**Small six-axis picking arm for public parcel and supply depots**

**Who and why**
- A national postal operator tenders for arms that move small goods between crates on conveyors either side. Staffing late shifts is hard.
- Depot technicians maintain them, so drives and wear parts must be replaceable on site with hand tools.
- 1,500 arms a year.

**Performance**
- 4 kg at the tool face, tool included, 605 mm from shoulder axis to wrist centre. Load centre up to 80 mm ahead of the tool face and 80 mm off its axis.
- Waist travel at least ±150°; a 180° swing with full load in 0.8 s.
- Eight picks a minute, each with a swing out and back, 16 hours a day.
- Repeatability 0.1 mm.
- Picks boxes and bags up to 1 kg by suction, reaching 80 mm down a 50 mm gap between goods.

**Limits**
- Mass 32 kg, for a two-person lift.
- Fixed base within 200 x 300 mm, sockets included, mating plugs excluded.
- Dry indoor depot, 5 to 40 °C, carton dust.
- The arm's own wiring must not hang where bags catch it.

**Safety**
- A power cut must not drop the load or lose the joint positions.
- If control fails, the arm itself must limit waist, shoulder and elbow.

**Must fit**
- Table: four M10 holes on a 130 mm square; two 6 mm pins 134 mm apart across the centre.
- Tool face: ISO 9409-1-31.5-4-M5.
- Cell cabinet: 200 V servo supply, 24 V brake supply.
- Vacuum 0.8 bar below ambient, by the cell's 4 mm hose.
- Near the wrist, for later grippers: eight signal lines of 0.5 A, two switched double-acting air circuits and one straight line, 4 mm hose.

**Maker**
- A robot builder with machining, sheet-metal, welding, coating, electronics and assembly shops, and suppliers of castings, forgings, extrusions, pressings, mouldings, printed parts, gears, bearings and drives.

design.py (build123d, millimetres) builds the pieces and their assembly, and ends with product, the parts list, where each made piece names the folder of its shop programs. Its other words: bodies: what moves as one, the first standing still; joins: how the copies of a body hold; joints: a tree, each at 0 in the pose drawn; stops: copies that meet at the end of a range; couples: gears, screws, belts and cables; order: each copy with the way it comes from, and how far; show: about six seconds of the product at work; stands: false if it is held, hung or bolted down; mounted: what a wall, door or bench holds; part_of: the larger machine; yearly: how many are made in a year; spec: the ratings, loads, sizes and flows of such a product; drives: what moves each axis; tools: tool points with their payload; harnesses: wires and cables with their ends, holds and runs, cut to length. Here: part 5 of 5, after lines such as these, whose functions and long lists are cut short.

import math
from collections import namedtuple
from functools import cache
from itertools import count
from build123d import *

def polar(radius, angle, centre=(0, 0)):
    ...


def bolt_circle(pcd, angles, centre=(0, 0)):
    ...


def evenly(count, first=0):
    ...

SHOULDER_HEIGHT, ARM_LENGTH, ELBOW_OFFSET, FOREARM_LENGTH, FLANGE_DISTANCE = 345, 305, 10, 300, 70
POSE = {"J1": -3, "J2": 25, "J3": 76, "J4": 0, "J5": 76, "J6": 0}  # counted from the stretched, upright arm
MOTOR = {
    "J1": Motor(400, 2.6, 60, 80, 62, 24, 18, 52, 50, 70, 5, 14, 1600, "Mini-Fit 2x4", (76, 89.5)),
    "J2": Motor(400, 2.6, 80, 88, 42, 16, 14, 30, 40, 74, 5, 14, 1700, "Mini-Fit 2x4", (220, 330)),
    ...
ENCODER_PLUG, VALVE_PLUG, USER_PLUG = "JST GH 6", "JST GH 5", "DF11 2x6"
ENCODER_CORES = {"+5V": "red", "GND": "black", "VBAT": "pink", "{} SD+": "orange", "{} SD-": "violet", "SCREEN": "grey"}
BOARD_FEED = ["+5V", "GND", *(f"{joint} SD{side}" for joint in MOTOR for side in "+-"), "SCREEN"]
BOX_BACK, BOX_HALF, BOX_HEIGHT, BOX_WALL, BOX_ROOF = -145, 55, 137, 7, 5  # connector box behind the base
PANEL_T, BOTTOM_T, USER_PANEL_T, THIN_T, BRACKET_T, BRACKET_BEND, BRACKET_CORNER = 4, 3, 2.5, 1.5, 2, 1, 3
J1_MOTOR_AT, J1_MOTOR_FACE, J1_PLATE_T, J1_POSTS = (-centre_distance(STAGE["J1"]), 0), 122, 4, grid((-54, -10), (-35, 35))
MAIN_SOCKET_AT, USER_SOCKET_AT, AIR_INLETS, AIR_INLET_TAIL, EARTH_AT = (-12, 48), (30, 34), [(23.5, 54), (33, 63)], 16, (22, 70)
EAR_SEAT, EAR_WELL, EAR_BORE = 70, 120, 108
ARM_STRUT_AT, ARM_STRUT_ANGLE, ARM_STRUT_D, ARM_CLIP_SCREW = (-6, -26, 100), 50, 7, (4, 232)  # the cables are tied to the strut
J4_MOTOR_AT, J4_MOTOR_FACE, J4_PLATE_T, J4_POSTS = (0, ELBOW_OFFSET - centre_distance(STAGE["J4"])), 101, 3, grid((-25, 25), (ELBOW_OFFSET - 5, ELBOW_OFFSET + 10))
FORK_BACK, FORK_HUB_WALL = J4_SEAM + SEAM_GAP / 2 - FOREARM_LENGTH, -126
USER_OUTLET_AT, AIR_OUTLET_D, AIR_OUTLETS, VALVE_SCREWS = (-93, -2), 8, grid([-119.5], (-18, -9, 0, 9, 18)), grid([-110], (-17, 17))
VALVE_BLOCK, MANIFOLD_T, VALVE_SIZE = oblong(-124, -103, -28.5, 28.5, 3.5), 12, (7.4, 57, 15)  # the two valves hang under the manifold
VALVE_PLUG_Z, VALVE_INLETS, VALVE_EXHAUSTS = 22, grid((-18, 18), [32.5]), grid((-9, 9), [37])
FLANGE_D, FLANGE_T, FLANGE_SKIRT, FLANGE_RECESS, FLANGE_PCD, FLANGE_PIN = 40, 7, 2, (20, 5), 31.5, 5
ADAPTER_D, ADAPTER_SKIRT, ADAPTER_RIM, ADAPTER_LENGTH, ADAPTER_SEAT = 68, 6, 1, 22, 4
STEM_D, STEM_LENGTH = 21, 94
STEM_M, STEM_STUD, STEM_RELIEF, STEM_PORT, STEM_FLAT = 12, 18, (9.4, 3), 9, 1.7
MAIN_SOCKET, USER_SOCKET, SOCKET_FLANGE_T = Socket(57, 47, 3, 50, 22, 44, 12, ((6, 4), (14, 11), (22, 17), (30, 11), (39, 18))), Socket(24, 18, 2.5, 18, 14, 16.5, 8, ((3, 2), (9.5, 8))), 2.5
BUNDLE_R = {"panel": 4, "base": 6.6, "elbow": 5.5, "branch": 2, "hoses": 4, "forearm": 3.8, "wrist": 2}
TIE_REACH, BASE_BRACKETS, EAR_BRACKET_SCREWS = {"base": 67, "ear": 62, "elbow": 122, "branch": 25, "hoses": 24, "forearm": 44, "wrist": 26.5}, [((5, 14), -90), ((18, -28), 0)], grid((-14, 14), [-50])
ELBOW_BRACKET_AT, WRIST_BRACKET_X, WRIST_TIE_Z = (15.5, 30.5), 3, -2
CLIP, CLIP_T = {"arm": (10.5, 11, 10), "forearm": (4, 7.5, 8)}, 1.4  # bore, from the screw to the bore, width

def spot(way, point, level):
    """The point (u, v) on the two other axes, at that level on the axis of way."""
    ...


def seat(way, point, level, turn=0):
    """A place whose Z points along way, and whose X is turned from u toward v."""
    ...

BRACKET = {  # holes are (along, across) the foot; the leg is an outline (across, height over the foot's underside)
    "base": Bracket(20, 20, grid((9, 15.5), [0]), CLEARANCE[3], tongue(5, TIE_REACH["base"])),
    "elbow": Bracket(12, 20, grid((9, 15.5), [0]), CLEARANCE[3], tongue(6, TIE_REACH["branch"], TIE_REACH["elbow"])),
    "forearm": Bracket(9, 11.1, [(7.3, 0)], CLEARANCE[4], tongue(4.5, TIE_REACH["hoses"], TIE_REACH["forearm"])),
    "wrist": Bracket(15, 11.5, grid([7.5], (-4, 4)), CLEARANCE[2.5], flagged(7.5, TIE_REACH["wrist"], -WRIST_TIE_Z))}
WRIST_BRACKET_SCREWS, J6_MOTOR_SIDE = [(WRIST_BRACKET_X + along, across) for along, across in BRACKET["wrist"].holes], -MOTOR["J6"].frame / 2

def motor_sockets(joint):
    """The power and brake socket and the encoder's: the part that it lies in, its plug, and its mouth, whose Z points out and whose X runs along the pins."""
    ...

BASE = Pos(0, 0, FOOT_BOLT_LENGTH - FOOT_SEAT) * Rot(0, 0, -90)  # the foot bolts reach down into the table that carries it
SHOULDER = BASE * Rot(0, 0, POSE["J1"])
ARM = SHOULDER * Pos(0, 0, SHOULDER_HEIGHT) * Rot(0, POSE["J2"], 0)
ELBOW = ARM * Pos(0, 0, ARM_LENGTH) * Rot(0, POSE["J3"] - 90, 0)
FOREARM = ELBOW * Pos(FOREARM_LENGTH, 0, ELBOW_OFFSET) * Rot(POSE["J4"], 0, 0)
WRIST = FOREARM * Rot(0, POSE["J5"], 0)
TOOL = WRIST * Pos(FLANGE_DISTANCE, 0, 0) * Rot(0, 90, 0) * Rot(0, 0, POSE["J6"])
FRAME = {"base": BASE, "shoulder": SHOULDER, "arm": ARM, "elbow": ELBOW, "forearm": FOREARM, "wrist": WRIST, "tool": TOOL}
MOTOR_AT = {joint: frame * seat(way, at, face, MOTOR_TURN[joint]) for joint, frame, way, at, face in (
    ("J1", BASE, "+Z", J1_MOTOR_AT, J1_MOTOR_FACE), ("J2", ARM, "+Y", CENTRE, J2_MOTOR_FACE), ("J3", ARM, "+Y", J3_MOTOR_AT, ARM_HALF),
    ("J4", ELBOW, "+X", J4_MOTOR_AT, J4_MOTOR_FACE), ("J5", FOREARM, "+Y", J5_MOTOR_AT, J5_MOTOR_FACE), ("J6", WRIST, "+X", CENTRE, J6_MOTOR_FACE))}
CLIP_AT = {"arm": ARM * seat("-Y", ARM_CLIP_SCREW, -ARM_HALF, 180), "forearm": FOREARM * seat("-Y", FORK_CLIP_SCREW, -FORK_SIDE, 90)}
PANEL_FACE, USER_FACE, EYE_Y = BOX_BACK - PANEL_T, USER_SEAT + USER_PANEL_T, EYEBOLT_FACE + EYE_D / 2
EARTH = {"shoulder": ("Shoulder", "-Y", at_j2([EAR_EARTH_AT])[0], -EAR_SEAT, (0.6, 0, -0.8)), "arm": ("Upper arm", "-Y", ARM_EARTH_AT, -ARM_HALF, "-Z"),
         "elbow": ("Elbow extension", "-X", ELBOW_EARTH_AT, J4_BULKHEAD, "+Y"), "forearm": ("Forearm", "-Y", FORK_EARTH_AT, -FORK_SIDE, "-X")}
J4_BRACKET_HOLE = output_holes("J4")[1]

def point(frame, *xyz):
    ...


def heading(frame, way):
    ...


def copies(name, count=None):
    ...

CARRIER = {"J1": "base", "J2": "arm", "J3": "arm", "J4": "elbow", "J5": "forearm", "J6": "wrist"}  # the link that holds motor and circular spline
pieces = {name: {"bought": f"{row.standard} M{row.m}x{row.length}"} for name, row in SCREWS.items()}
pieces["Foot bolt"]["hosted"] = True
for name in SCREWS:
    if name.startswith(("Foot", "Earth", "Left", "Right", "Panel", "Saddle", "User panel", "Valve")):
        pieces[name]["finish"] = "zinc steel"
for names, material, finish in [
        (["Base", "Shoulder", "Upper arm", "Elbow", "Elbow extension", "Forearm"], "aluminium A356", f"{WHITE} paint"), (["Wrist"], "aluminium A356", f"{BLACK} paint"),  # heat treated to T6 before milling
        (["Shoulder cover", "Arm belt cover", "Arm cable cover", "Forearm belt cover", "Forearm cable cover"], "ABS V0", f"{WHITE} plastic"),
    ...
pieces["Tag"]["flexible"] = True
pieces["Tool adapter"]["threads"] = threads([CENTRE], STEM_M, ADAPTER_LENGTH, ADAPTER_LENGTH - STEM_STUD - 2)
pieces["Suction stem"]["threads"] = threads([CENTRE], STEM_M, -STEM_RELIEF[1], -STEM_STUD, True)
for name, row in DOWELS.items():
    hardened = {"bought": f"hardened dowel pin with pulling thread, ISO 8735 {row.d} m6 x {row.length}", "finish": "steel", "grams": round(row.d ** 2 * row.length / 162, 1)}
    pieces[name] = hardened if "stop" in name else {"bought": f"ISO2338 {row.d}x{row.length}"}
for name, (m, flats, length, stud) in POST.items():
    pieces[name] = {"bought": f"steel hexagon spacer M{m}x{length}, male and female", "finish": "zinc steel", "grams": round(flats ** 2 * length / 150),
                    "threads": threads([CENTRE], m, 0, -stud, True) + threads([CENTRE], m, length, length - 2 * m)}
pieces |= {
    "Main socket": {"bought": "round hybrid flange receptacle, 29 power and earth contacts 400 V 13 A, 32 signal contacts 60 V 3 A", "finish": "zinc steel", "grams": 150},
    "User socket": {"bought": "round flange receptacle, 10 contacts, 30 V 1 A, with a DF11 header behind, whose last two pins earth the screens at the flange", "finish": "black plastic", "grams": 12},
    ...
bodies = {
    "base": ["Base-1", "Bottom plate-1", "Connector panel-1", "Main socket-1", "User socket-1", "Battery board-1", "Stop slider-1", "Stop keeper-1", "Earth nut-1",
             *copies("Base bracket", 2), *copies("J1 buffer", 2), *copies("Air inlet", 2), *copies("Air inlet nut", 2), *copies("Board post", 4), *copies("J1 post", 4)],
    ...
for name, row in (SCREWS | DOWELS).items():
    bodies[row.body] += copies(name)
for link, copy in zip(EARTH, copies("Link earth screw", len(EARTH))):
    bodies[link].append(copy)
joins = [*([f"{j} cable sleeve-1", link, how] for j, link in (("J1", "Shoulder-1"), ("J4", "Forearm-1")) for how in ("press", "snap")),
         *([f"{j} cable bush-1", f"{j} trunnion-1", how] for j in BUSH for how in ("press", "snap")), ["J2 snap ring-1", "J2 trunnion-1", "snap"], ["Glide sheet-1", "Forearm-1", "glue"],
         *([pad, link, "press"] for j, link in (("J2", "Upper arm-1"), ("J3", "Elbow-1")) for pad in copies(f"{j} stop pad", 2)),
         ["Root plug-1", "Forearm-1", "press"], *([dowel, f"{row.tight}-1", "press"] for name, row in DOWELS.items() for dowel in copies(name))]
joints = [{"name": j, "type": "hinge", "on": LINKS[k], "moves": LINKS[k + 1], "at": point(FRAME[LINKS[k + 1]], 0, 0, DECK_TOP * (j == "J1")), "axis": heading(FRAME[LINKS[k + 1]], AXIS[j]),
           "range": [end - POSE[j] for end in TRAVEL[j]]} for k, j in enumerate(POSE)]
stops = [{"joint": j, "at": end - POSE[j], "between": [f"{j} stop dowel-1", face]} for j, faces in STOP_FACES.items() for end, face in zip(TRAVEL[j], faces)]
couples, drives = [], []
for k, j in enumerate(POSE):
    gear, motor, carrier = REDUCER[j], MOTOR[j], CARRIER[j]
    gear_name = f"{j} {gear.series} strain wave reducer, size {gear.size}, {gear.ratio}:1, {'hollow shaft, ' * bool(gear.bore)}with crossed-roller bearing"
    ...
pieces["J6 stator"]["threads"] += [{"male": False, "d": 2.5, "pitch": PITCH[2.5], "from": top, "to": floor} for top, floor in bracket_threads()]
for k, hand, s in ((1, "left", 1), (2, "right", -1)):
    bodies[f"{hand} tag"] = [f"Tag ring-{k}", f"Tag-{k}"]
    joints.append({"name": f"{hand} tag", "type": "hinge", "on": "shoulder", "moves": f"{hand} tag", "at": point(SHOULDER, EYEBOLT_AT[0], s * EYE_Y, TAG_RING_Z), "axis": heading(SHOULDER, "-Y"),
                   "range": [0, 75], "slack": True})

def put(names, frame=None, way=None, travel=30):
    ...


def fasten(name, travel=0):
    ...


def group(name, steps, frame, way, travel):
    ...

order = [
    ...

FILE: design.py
    *group("tool", [put("Tool adapter-1"), put("Tool dowel-1", TOOL, "-Z")], TOOL, "+Z", 30), fasten("Tool screw"),
    put("Suction stem-1", TOOL, "+Z"), put("Vacuum fitting-1", TOOL, "+X"), put("Suction cup-1", TOOL, "+Z")]


# The controller stands in a cabinet of its own: its six servo stages, its brake outputs and its stop circuit, which cuts both, reach the arm at the main socket.
# 200 V three-phase, one stage a motor: J1 and J2 2.6 A (7.8 peak) on AWG20 and 9 A contacts; J3 1.5 A (4.5) on AWG22, J4 to J6 0.9 A (2.7) and less on AWG26, on 5 A contacts.
# Each motor has its own earth. Base, shoulder, upper arm, elbow and forearm are each bonded by an AWG18 wire and a lug, the wrist by the J6 motor's AWG18 earth: under 0.04 ohm.
# 24 V, one switched pair a brake, 0.3 A on AWG28; in the motor's plug two empty ways part it from the phases, and on the way it has plugs of its own. Every wire is insulated for 600 V.
# 5 V 0.5 A and six twisted RS-485 pairs go straight up to the battery board, apart from the phases. It adds 3.6 V from its fused cell; its 1 F bridge a change of cell for a quarter of an hour.
# From there each encoder has a screened twisted pair of its own for its data, and three single wires for supply and battery.
# The user socket's ten lines run to the upper arm in two screened cables; lines and drains go on through J4 as single wires.
# Beside them lie the leads of the four valve coils (24 V 20 mA) and two 4 mm air hoses.
# Four harnesses part at plug pairs and push-in unions: over the bottom plate, under the arm's cable cover and under the forearm's. The panel's is soldered on the bench.
# Ejector, vacuum valve and hose belong to the picking cell: the hose plugs into the fitting on the suction stem
def end(copy, by, place, at, out, row="+Y", **more):
    return {"on": copy, "by": by, "at": point(place, *at), "out": heading(place, out), "row": heading(place, row), **more}


def hold(frame, at, along, **by):
    return {**by, "at": point(frame, *at), "along": heading(frame, along)}


def lead(frame, *points):
    return [point(frame, *p) for p in points]


def clipped(name, place):
    d, reach, _ = CLIP[name]
    return hold(place, (reach, 0, (d + CLIP_T) / 2), "+Y", by=f"{name.capitalize()} clip-1")


def braided(*via):
    return {"via": list(via), "cover": "braid"}


MOTOR_WIRE, EARTH_WIRE, VALVE_FACE = {"J1": 20, "J2": 20, "J3": 22, "J4": 26, "J5": 26, "J6": 26}, 18, VALVE_BLOCK[1][0]
CABLE_D = {"feed": 1.6, "encoder": 1.8, "user": 2.5}  # laid cores of 1.6, 1.4 and 2.1; the last two under a served screen of 0.05 and a jacket of 0.15
HARNESS_AFTER = {"Panel": "Board screw-1", "Arm": "Arm clip screw-1", "Forearm": "Forearm clip screw-1", "Wrist": "Forearm clip screw-1"}
CHAIN, HARNESS_OF = list(HARNESS_AFTER), {"base": "Panel", "shoulder": "Arm", "arm": "Arm", "elbow": "Forearm", "forearm": "Forearm", "wrist": "Wrist"}
# Where each harness meets the next: the link, the way onward, the way of the pins, the step after which they are plugged, and each pair's plug and place.
PARTINGS = [
    ("base", (0, 0, -1), "+X", "Panel screw-1", {"arm power": ("Mini-Fit 2x5", (34, 32, 62)), "wrist power": ("Micro-Fit 2x7", (38, 17, 62)), "24 V": ("Micro-Fit 2x8", (38, 3, 62))}),
    ("arm", (0, -0.4, 0.9), (0, 0.9, 0.4), "Forearm clip screw-1", {
        "wrist power": ("Micro-Fit 2x7", (-23, -56, 162)), "24 V": ("Micro-Fit 2x6", (-33, -56, 162)), "encoders": ("DF11 2x9", (-7, -56, 162)), "user": (USER_PLUG, (-14, -56, 162)),
        "air 1": ("fitting", (1, -51, 162)), "air 2": ("fitting", (1, -60, 158))}),
    ("forearm", (1, 0, 0), "+Z", "Forearm clip screw-1", {"encoders": ("DF11 2x3", (-95, -39, 1)), "wrist power": ("Micro-Fit 2x2", (-95, -39, 11)), "24 V": ("Micro-Fit 2x1", (-95, -39, 19))})]
# J4 twists the wires evenly, as they lie straight along its axis from tie to tie; only single wires and thin pairs bear its 1100 degrees a metre.
# The hoses bear 500, so they leave the bundle for a loop round the elbow's wall, and take 430.
flex = "AWG{} PTFE flex 600 V {}".format
ends, wires, cables, pair_pins = {name: {} for name in CHAIN}, {name: [] for name in CHAIN}, {name: [] for name in CHAIN}, {}
for (link, onward, row, after, pairs), near, far in zip(PARTINGS, CHAIN, CHAIN[1:]):
    for kind, (plug, at) in pairs.items():
        pair_pins[far, kind] = count(1)
        for own, side, other, facing, out in ((near, "out", far, "in", -Vector(onward)), (far, "in", near, "out", Vector(onward))):
            ends[own][f"{kind} {side}"] = {"body": link, "by": plug, "at": point(FRAME[link], *at), "out": heading(FRAME[link], tuple(out.normalized())), "row": heading(FRAME[link], row),
                                           "mates": f"{other}.{kind} {facing}", "after": after}


def stretches(start, finish, kind):
    """A lead between two ends (harness, end, pins), cut at each plug pair of that kind: harness, end, pins, end, pins."""
    here = start
    for name in CHAIN[CHAIN.index(start[0]) + 1:CHAIN.index(finish[0]) + 1]:
        pins = [next(pair_pins[name, kind]) for _ in start[2]]
        yield *here, f"{kind} out", pins
        here = name, f"{kind} in", pins
    yield *here, *finish[1:]


def single(net, start, finish, kind, *size_and_amps):
    for name, a, (i,), b, (k,) in stretches(start, finish, kind):
        wires[name].append([net, f"{a}.{i}", f"{b}.{k}", *size_and_amps])


def wire(net, main_pin, finish, kind, *size_and_amps):
    single(net, ("Panel", "main", [next(main_pin)]), finish, kind, *size_and_amps)


def cable(sort, d, start, finish, kind, cores=()):
    for name, a, a_pins, b, b_pins in stretches(start, finish, kind):
        listed = [[net, str(i), str(k), colour, amps] for (net, colour, amps), i, k in zip(cores, a_pins, b_pins)]
        cables[name].append({"kind": sort, "d": d, "from": a, "to": b, **({"cores": listed} if cores else {})})


main_at, main_pins = BASE * seat("-X", MAIN_SOCKET_AT, PANEL_FACE), [p for pcd, ways in MAIN_SOCKET.contacts for p in bolt_circle(pcd, evenly(ways))]
first_earth, first_phase = (1 + sum(ways for _, ways in MAIN_SOCKET.contacts[:ring]) for ring in (-2, -1))
signal_pin, earth_pin, phase_pin = count(1), count(first_earth), count(first_phase)
ends["Panel"] |= {"main": end("Main socket-1", "solder", main_at, (0, 0, -MAIN_SOCKET.tail), "-Z", pins={str(k): point(main_at, *p, -MAIN_SOCKET.tail) for k, p in enumerate(main_pins, 1)}),
                  "base earth": end("Connector panel-1", "ring M4", BASE, (BOX_BACK, *EARTH_AT), "-Y", "+X"), "feed": {"board": "Battery board-1", "ref": "J7"}}
ends["Arm"]["user socket"] = end("User socket-1", USER_PLUG, BASE * seat("-X", USER_SOCKET_AT, PANEL_FACE), (0, 0, -USER_SOCKET.tail), "-Z")
ends["Forearm"] |= {"user socket": end("User socket-2", USER_PLUG, FOREARM * seat("+Z", USER_OUTLET_AT, USER_FACE), (0, 0, -USER_SOCKET.tail), "-Z"),
                    "valves": end("Valve block-1", VALVE_PLUG, FOREARM, (VALVE_FACE, 0, VALVE_PLUG_Z), "+X")}
feed_pin = {net: next(signal_pin) for net in BOARD_FEED}  # the same at the socket and at the board
for net, amps in (("+5V", 0.5), ("GND", 0.5), ("SCREEN", 0)):
    single(net, *[("Panel", name, [feed_pin[net]]) for name in ("main", "feed")], None, flex(28, ENCODER_CORES[net]), amps)
for j, motor in MOTOR.items():
    own, six = HARNESS_OF[CARRIER[j]], range(1, len(ENCODER_CORES) + 1)
    source, power = "Panel" if own == "Panel" else "Arm", "arm power" if own == "Arm" else "wrist power"
    for name, (part, plug, place) in zip(("power", "encoder"), motor_sockets(j)):
        ends[own][f"{j} {name}"] = end(f"{j} {part}-1", plug, MOTOR_AT[j] * place, (0, 0, 0), "+Z", "+X")
    ends[source][f"{j} port"] = {"board": "Battery board-1", "ref": j, "keyed": "by the axis's number on the cable"}
    for phase, k, colour in (("U", 1, "red"), ("V", 2, "white"), ("W", 5, "black")):
        wire(f"{j} {phase}", phase_pin, (own, f"{j} power", [k]), power, flex(MOTOR_WIRE[j], colour), motor.amps)
    wire("PE", earth_pin, (own, f"{j} power", [6]), power, flex(EARTH_WIRE if j == "J6" else MOTOR_WIRE[j], "green-yellow"))
    for net, k, colour in (("BK+", 4, "yellow"), ("BK-", 8, "blue")):
        wire(f"{j} {net}", signal_pin, (own, f"{j} power", [k]), "24 V", flex(28, colour), 0.3)
    *supply, plus, minus, drain = [(net.format(j), colour, 0.08 * (k < 2)) for k, (net, colour) in enumerate(ENCODER_CORES.items())]
    for k, (net, colour, amps) in zip(six, supply):
        single(net, (source, f"{j} port", [k]), (own, f"{j} encoder", [k]), "encoders", flex(30, colour), amps)
    data = six[len(supply):]
    cable("2x0.05 screened PTFE twisted pair robot cable 600 V", CABLE_D["encoder"], (source, f"{j} port", data), (own, f"{j} encoder", data), "encoders", [plus, minus, drain])
    cable("2x0.08 PTFE twisted pair 600 V, without jacket", CABLE_D["feed"], *[("Panel", name, [feed_pin[net] for net, _, _ in (plus, minus)]) for name in ("main", "feed")], None, [plus, minus])
for k, net in enumerate(("VALVE 24V", "VALVE 1A", "VALVE 1B", "VALVE 2A", "VALVE 2B"), 1):
    wire(net, signal_pin, ("Forearm", "valves", [k]), "24 V", flex(30, "grey"), 0.04)
for link, (piece, way, at, level, out) in EARTH.items():
    ends[HARNESS_OF[link]][f"{link} earth"] = end(f"{piece}-1", "ring M4", FRAME[link], spot(way, at, level), out, way)
for link in ("base", *EARTH):
    wire("PE", earth_pin, (HARNESS_OF[link], f"{link} earth", [1]), "arm power" if HARNESS_OF[link] == "Arm" else "wrist power", flex(EARTH_WIRE, "green-yellow"))
for *lines, screen in ((1, 2, 3, 4, 5, 11), (6, 7, 8, 9, 10, 12)):
    pins, cores = [*lines, screen], [*((f"USER {k}", "brown", 1) for k in lines), ("USER SCREEN", "grey", 0)]
    through = [next(pair_pins["Forearm", "user"]) for _ in pins]
    cable("5x0.08 screened PTFE robot cable 600 V", CABLE_D["user"], ("Arm", "user socket", pins), ("Arm", "user out", through), None, cores)
    for i, k, (net, colour, amps) in zip(through, pins, cores):
        single(net, ("Forearm", "user in", [i]), ("Forearm", "user socket", [k]), None, flex(28, colour), amps)
for k, (inlet, valve) in enumerate(zip(AIR_INLETS, VALVE_INLETS), 1):
    ends["Arm"][f"inlet {k}"] = end(f"Air inlet-{k}", "fitting", BASE, (PANEL_FACE + AIR_INLET_TAIL, *inlet), "+X")
    ends["Forearm"][f"manifold {k}"] = end("Valve block-1", "fitting", FOREARM, (VALVE_FACE, *valve), "+X")
    cable("PU hose 4x2.5", 4, ("Arm", f"inlet {k}", []), ("Forearm", f"manifold {k}", []), f"air {k}")
for name in ("J4 power", "J4 encoder", "elbow earth"):  # before the extension closes the elbow
    ends["Forearm"][name]["after"] = "J4 plate screw-1"
base_ties = [hold(BASE, (*polar(BUNDLE_R[name], turn, at), J1_MOTOR_FACE - TIE_REACH["base"]), "+Z", tie=copy, after="Panel screw-1")
             for name, (at, turn), copy in zip(("base", "panel"), BASE_BRACKETS, copies("Base bracket", 2))]
holds = {
    "Panel": {"box": hold(BASE, (-84, -38, 48), "+X"), "panel": base_ties[1]},
    "Arm": {"board": hold(BASE, (-98, 12, 72), "-Z"), "side": hold(BASE, (-70, 39, 44), "+X"), "base": base_ties[0],
            "ear": hold(SHOULDER, (0, -EAR_SEAT - BRACKET_T - BUNDLE_R["base"], SHOULDER_HEIGHT - TIE_REACH["ear"]), "+Z", tie="Ear bracket-1"),
            "arm": hold(ARM, Vector(ARM_STRUT_AT) - (0, ARM_STRUT_D / 2 + BUNDLE_R["base"], 0), spot("+Y", polar(1, ARM_STRUT_ANGLE), 0), tie="Upper arm-1")},
    "Forearm": {"cheek": clipped("arm", CLIP_AT["arm"]),
                **{name: hold(ELBOW, (J4_MOTOR_FACE - TIE_REACH[name], ELBOW_BRACKET_AT[0] + aside, ELBOW_BRACKET_AT[1]), "+X", tie="Elbow bracket-1", after="J4 plate screw-1")
                   for name, aside in (("elbow", -BUNDLE_R["elbow"]), ("branch", BRACKET_T + BUNDLE_R["branch"]))},
                **{name: hold(FOREARM, (FORK_HUB_WALL + TIE_REACH[name], aside, J4_BRACKET_HOLE[1] - BRACKET["forearm"].holes[0][0] - BUNDLE_R[name]), "+X", tie="Forearm bracket-1")
                   for name, aside in (("forearm", 0), ("hoses", BUNDLE_R["forearm"] + BUNDLE_R["hoses"]))}},
    "Wrist": {"fork": clipped("forearm", CLIP_AT["forearm"]),
              "wrist": hold(WRIST, (WRIST_BRACKET_X + BRACKET_T + BUNDLE_R["wrist"], J6_MOTOR_SIDE - TIE_REACH["wrist"], WRIST_TIE_Z), "+Z", tie="Wrist bracket-1")}}
runs = {
    "Panel": [["main", 70, "box"], ["base earth", 110, *lead(BASE, (-130, -8, 69), (-115, -32, 64)), "box"], ["main", 70, "feed"], ["J1 port", 70, "box"],
              ["box", 55, *lead(BASE, (-100, -15, 44)), "J1 power"], ["box", 70, *lead(BASE, (-99, -17, 34)), "J1 encoder"],
              ["box", 135, *lead(BASE, (-45, -39, 34), (-5, -36, 24), (16, -30, 32)), "panel"],
              *[["panel", 95 + y // 3, *lead(BASE, (30, y / 2 - 14, 96)), f"{kind} out"] for kind, (_, (_, y, _)) in PARTINGS[0][-1].items()]],
    "Arm": [*[[f"{kind} in", 78, *lead(BASE, (21, y / 2 + 4, 28)), "base"] for kind, (_, (_, y, _)) in PARTINGS[0][-1].items()],
            *[[f"{j} port", length, "board"] for j, length in zip(list(MOTOR)[1:], (52, 45, 40, 40, 45))], ["board", 52, "side"], ["user socket", 80, "side"], ["inlet 1", 70, "side"], ["inlet 2", 70, "side"],
            ["side", 135, *lead(BASE, (-40, 39, 30), (-10, 30, 20), (4, 12, 30)), "base"],
            braided("base", 370, *lead(SHOULDER, (0, 0, 125), (0, 0, 215), (0, -22, 240), (0, -58, 244)), "ear"),
            ["ear", 73, *lead(SHOULDER, (-14, -76, 288), (-34, -76, 302)), "shoulder earth"],
            braided("ear", 180, *lead(SHOULDER, (0, -82, 310)), *lead(ARM, (-4, -70, 0), (-10, -50, 20), (-20, -35, 48)), "arm"),
            ["arm", 150, *lead(ARM, (-18, -35, 86), (-28, -28, 50), (-36, -33, 12), (-28, -44, -8)), "J2 power"],
            ["arm", 145, *lead(ARM, (-14, -34, 84), (2, -30, 50), (24, -34, 24), (22, -44, 0)), "J2 encoder"],
            ["arm", 55, *lead(ARM, (9, -16, 124)), "J3 power"], ["arm", 65, *lead(ARM, (4, -24, 128)), "J3 encoder"], ["arm", 115, *lead(ARM, (8, -44, 140), (9, -64, 172)), "arm earth"],
            *[["arm", 76 if kind == "24 V" else 71, f"{kind} out"] for kind in PARTINGS[1][-1]]],
    "Forearm": [*[[f"{kind} in", 76 if kind == "air 2" else 73, "cheek"] for kind in PARTINGS[1][-1]],
                braided("cheek", 256, *lead(ARM, (-4, -70, 280), (0, -50, 303)), *lead(ELBOW, (-22, -22, -8), (-40, -6, 12)), "elbow"),
                ["elbow", 104, *lead(ELBOW, (-2, 14, 40), (24, 20, 40)), "branch"], ["branch", 75, *lead(ELBOW, (100, 22, 43)), "elbow earth"],
                ["branch", 72, *lead(ELBOW, (70, 30, 15), (67, 35, -8)), "J4 power"], ["branch", 86, *lead(ELBOW, (70, 30, 15), (60, 35, -6)), "J4 encoder"],
                braided("elbow", 245, *lead(ELBOW, (40, 0, 20), (102, -3, 12), (172, -3, 12)), "forearm"),
                ["elbow", 625, *lead(ELBOW, (20, -6, 42), (60, -26, 38), (88, -28, 0), (55, -25, -40), (0, -24, -45), (-44, -22, 0), (0, -14, 45), (50, -4, 32), (102, 3, 10), (172, 4, 11)), "hoses"],
                *[["hoses", 91, *lead(FOREARM, (-80, y / 3 + 7, 12), (-76, y * 0.7, 24), (-88, y, z)), f"manifold {k}"] for k, (y, z) in enumerate(VALVE_INLETS, 1)],
                ["forearm", 62, *lead(FOREARM, (-72, 2, 15)), "valves"], ["forearm", 70, *lead(FOREARM, (-69, -6, 14)), "user socket"],
                ["forearm", 90, *lead(FOREARM, (-76, -10, 5), (-104, -16, 4), (-120, -11, -7)), "J5 power"], ["forearm", 105, *lead(FOREARM, (-72, -11, 5), (-102, -22, 4), (-121, -22, -7)), "J5 encoder"],
                ["forearm", 72, *lead(FOREARM, (-73, -12, 14), (-76, -32, 25)), "forearm earth"], *[["forearm", 104, *lead(FOREARM, (-72, -12, 9), (-90, -23, 9), (-116, -28, 8)), f"{kind} out"] for kind in PARTINGS[2][-1]]],
    "Wrist": [*[[f"{kind} in", 34, "fork"] for kind in PARTINGS[2][-1]],
              {"via": ["fork", 252, *lead(FOREARM, *[(x, -40.5, z) for x, z in ((-20, -15), (3, -20), (23, -5), (23, 17), (3, 31), (-19, 25), (-25, 8), (-15, -5))]), "wrist"], "cover": "twisted"},  # one turn round the axis, like a clock spring
              ["wrist", 37, *lead(WRIST, (3, -38, 10), (-2, -33, 5)), "J6 power"], ["wrist", 46, *lead(WRIST, (2, -40, 10), (-7, -32, 4)), "J6 encoder"]]}
# A harness is threaded and tied joint by joint as the links go on, in a rubber wrap at each tie; here each is laid in one step
harnesses = [{"name": name, "after": after, "ends": ends[name], "holds": holds[name], "runs": runs[name], "wires": wires[name], "cables": cables[name]} for name, after in HARNESS_AFTER.items()]


def stance(seconds, **angles):
    tags = {f"{hand} tag": 74 * (s * angles.get("J1", 0) > 35) for hand, s in (("left", 1), ("right", -1))}
    return {"move": {j: angles.get(j, POSE[j]) - POSE[j] for j in POSE} | tags, "seconds": seconds}


product = {
    "name": "Six-axis picking arm, 4 kg at 605 mm, with suction tool",
    "yearly": 1500,
    "pieces": pieces, "bodies": bodies, "joins": joins, "joints": joints, "stops": stops, "couples": couples, "drives": drives, "order": order, "harnesses": harnesses,
    "tools": [{"on": "Tool flange-1", "at": point(TOOL, 0, 0, 0), "payload_kg": 4}],
    "stands": False, "mounted": ["Base-1", *copies("Foot bolt")], "part_of": "order-picking cell",
    "show": [stance(0.9, J1=-80, J2=25, J3=80, J5=75), stance(0.6, J1=-80, J2=52, J3=85, J5=43), stance(0.6, J1=-80, J2=20, J3=80, J5=80),
             stance(1.1, J1=0, J2=-5, J3=60, J4=75, J5=50, J6=120), stance(1.1, J1=85, J2=25, J3=80, J5=75, J6=180), stance(0.6, J1=85, J2=52, J3=85, J5=43, J6=180),
             stance(0.5, J1=85, J2=25, J3=80, J5=75, J6=180), stance(0.9)],
    "spec": {"grams": 28200,
             "mates": [["Tool flange-1", f"PCD {FLANGE_PCD}"]],
             # The cup's 0.8 bar lie below the room's pressure
             "flows": [{"of": "air", "bar": 0.8, "in": point(TOOL, 0, 0, ADAPTER_LENGTH + STEM_LENGTH + 2), "out": point(TOOL, STEM_D / 2 + 8, 0, ADAPTER_LENGTH + STEM_PORT), "bore": 2}]}}
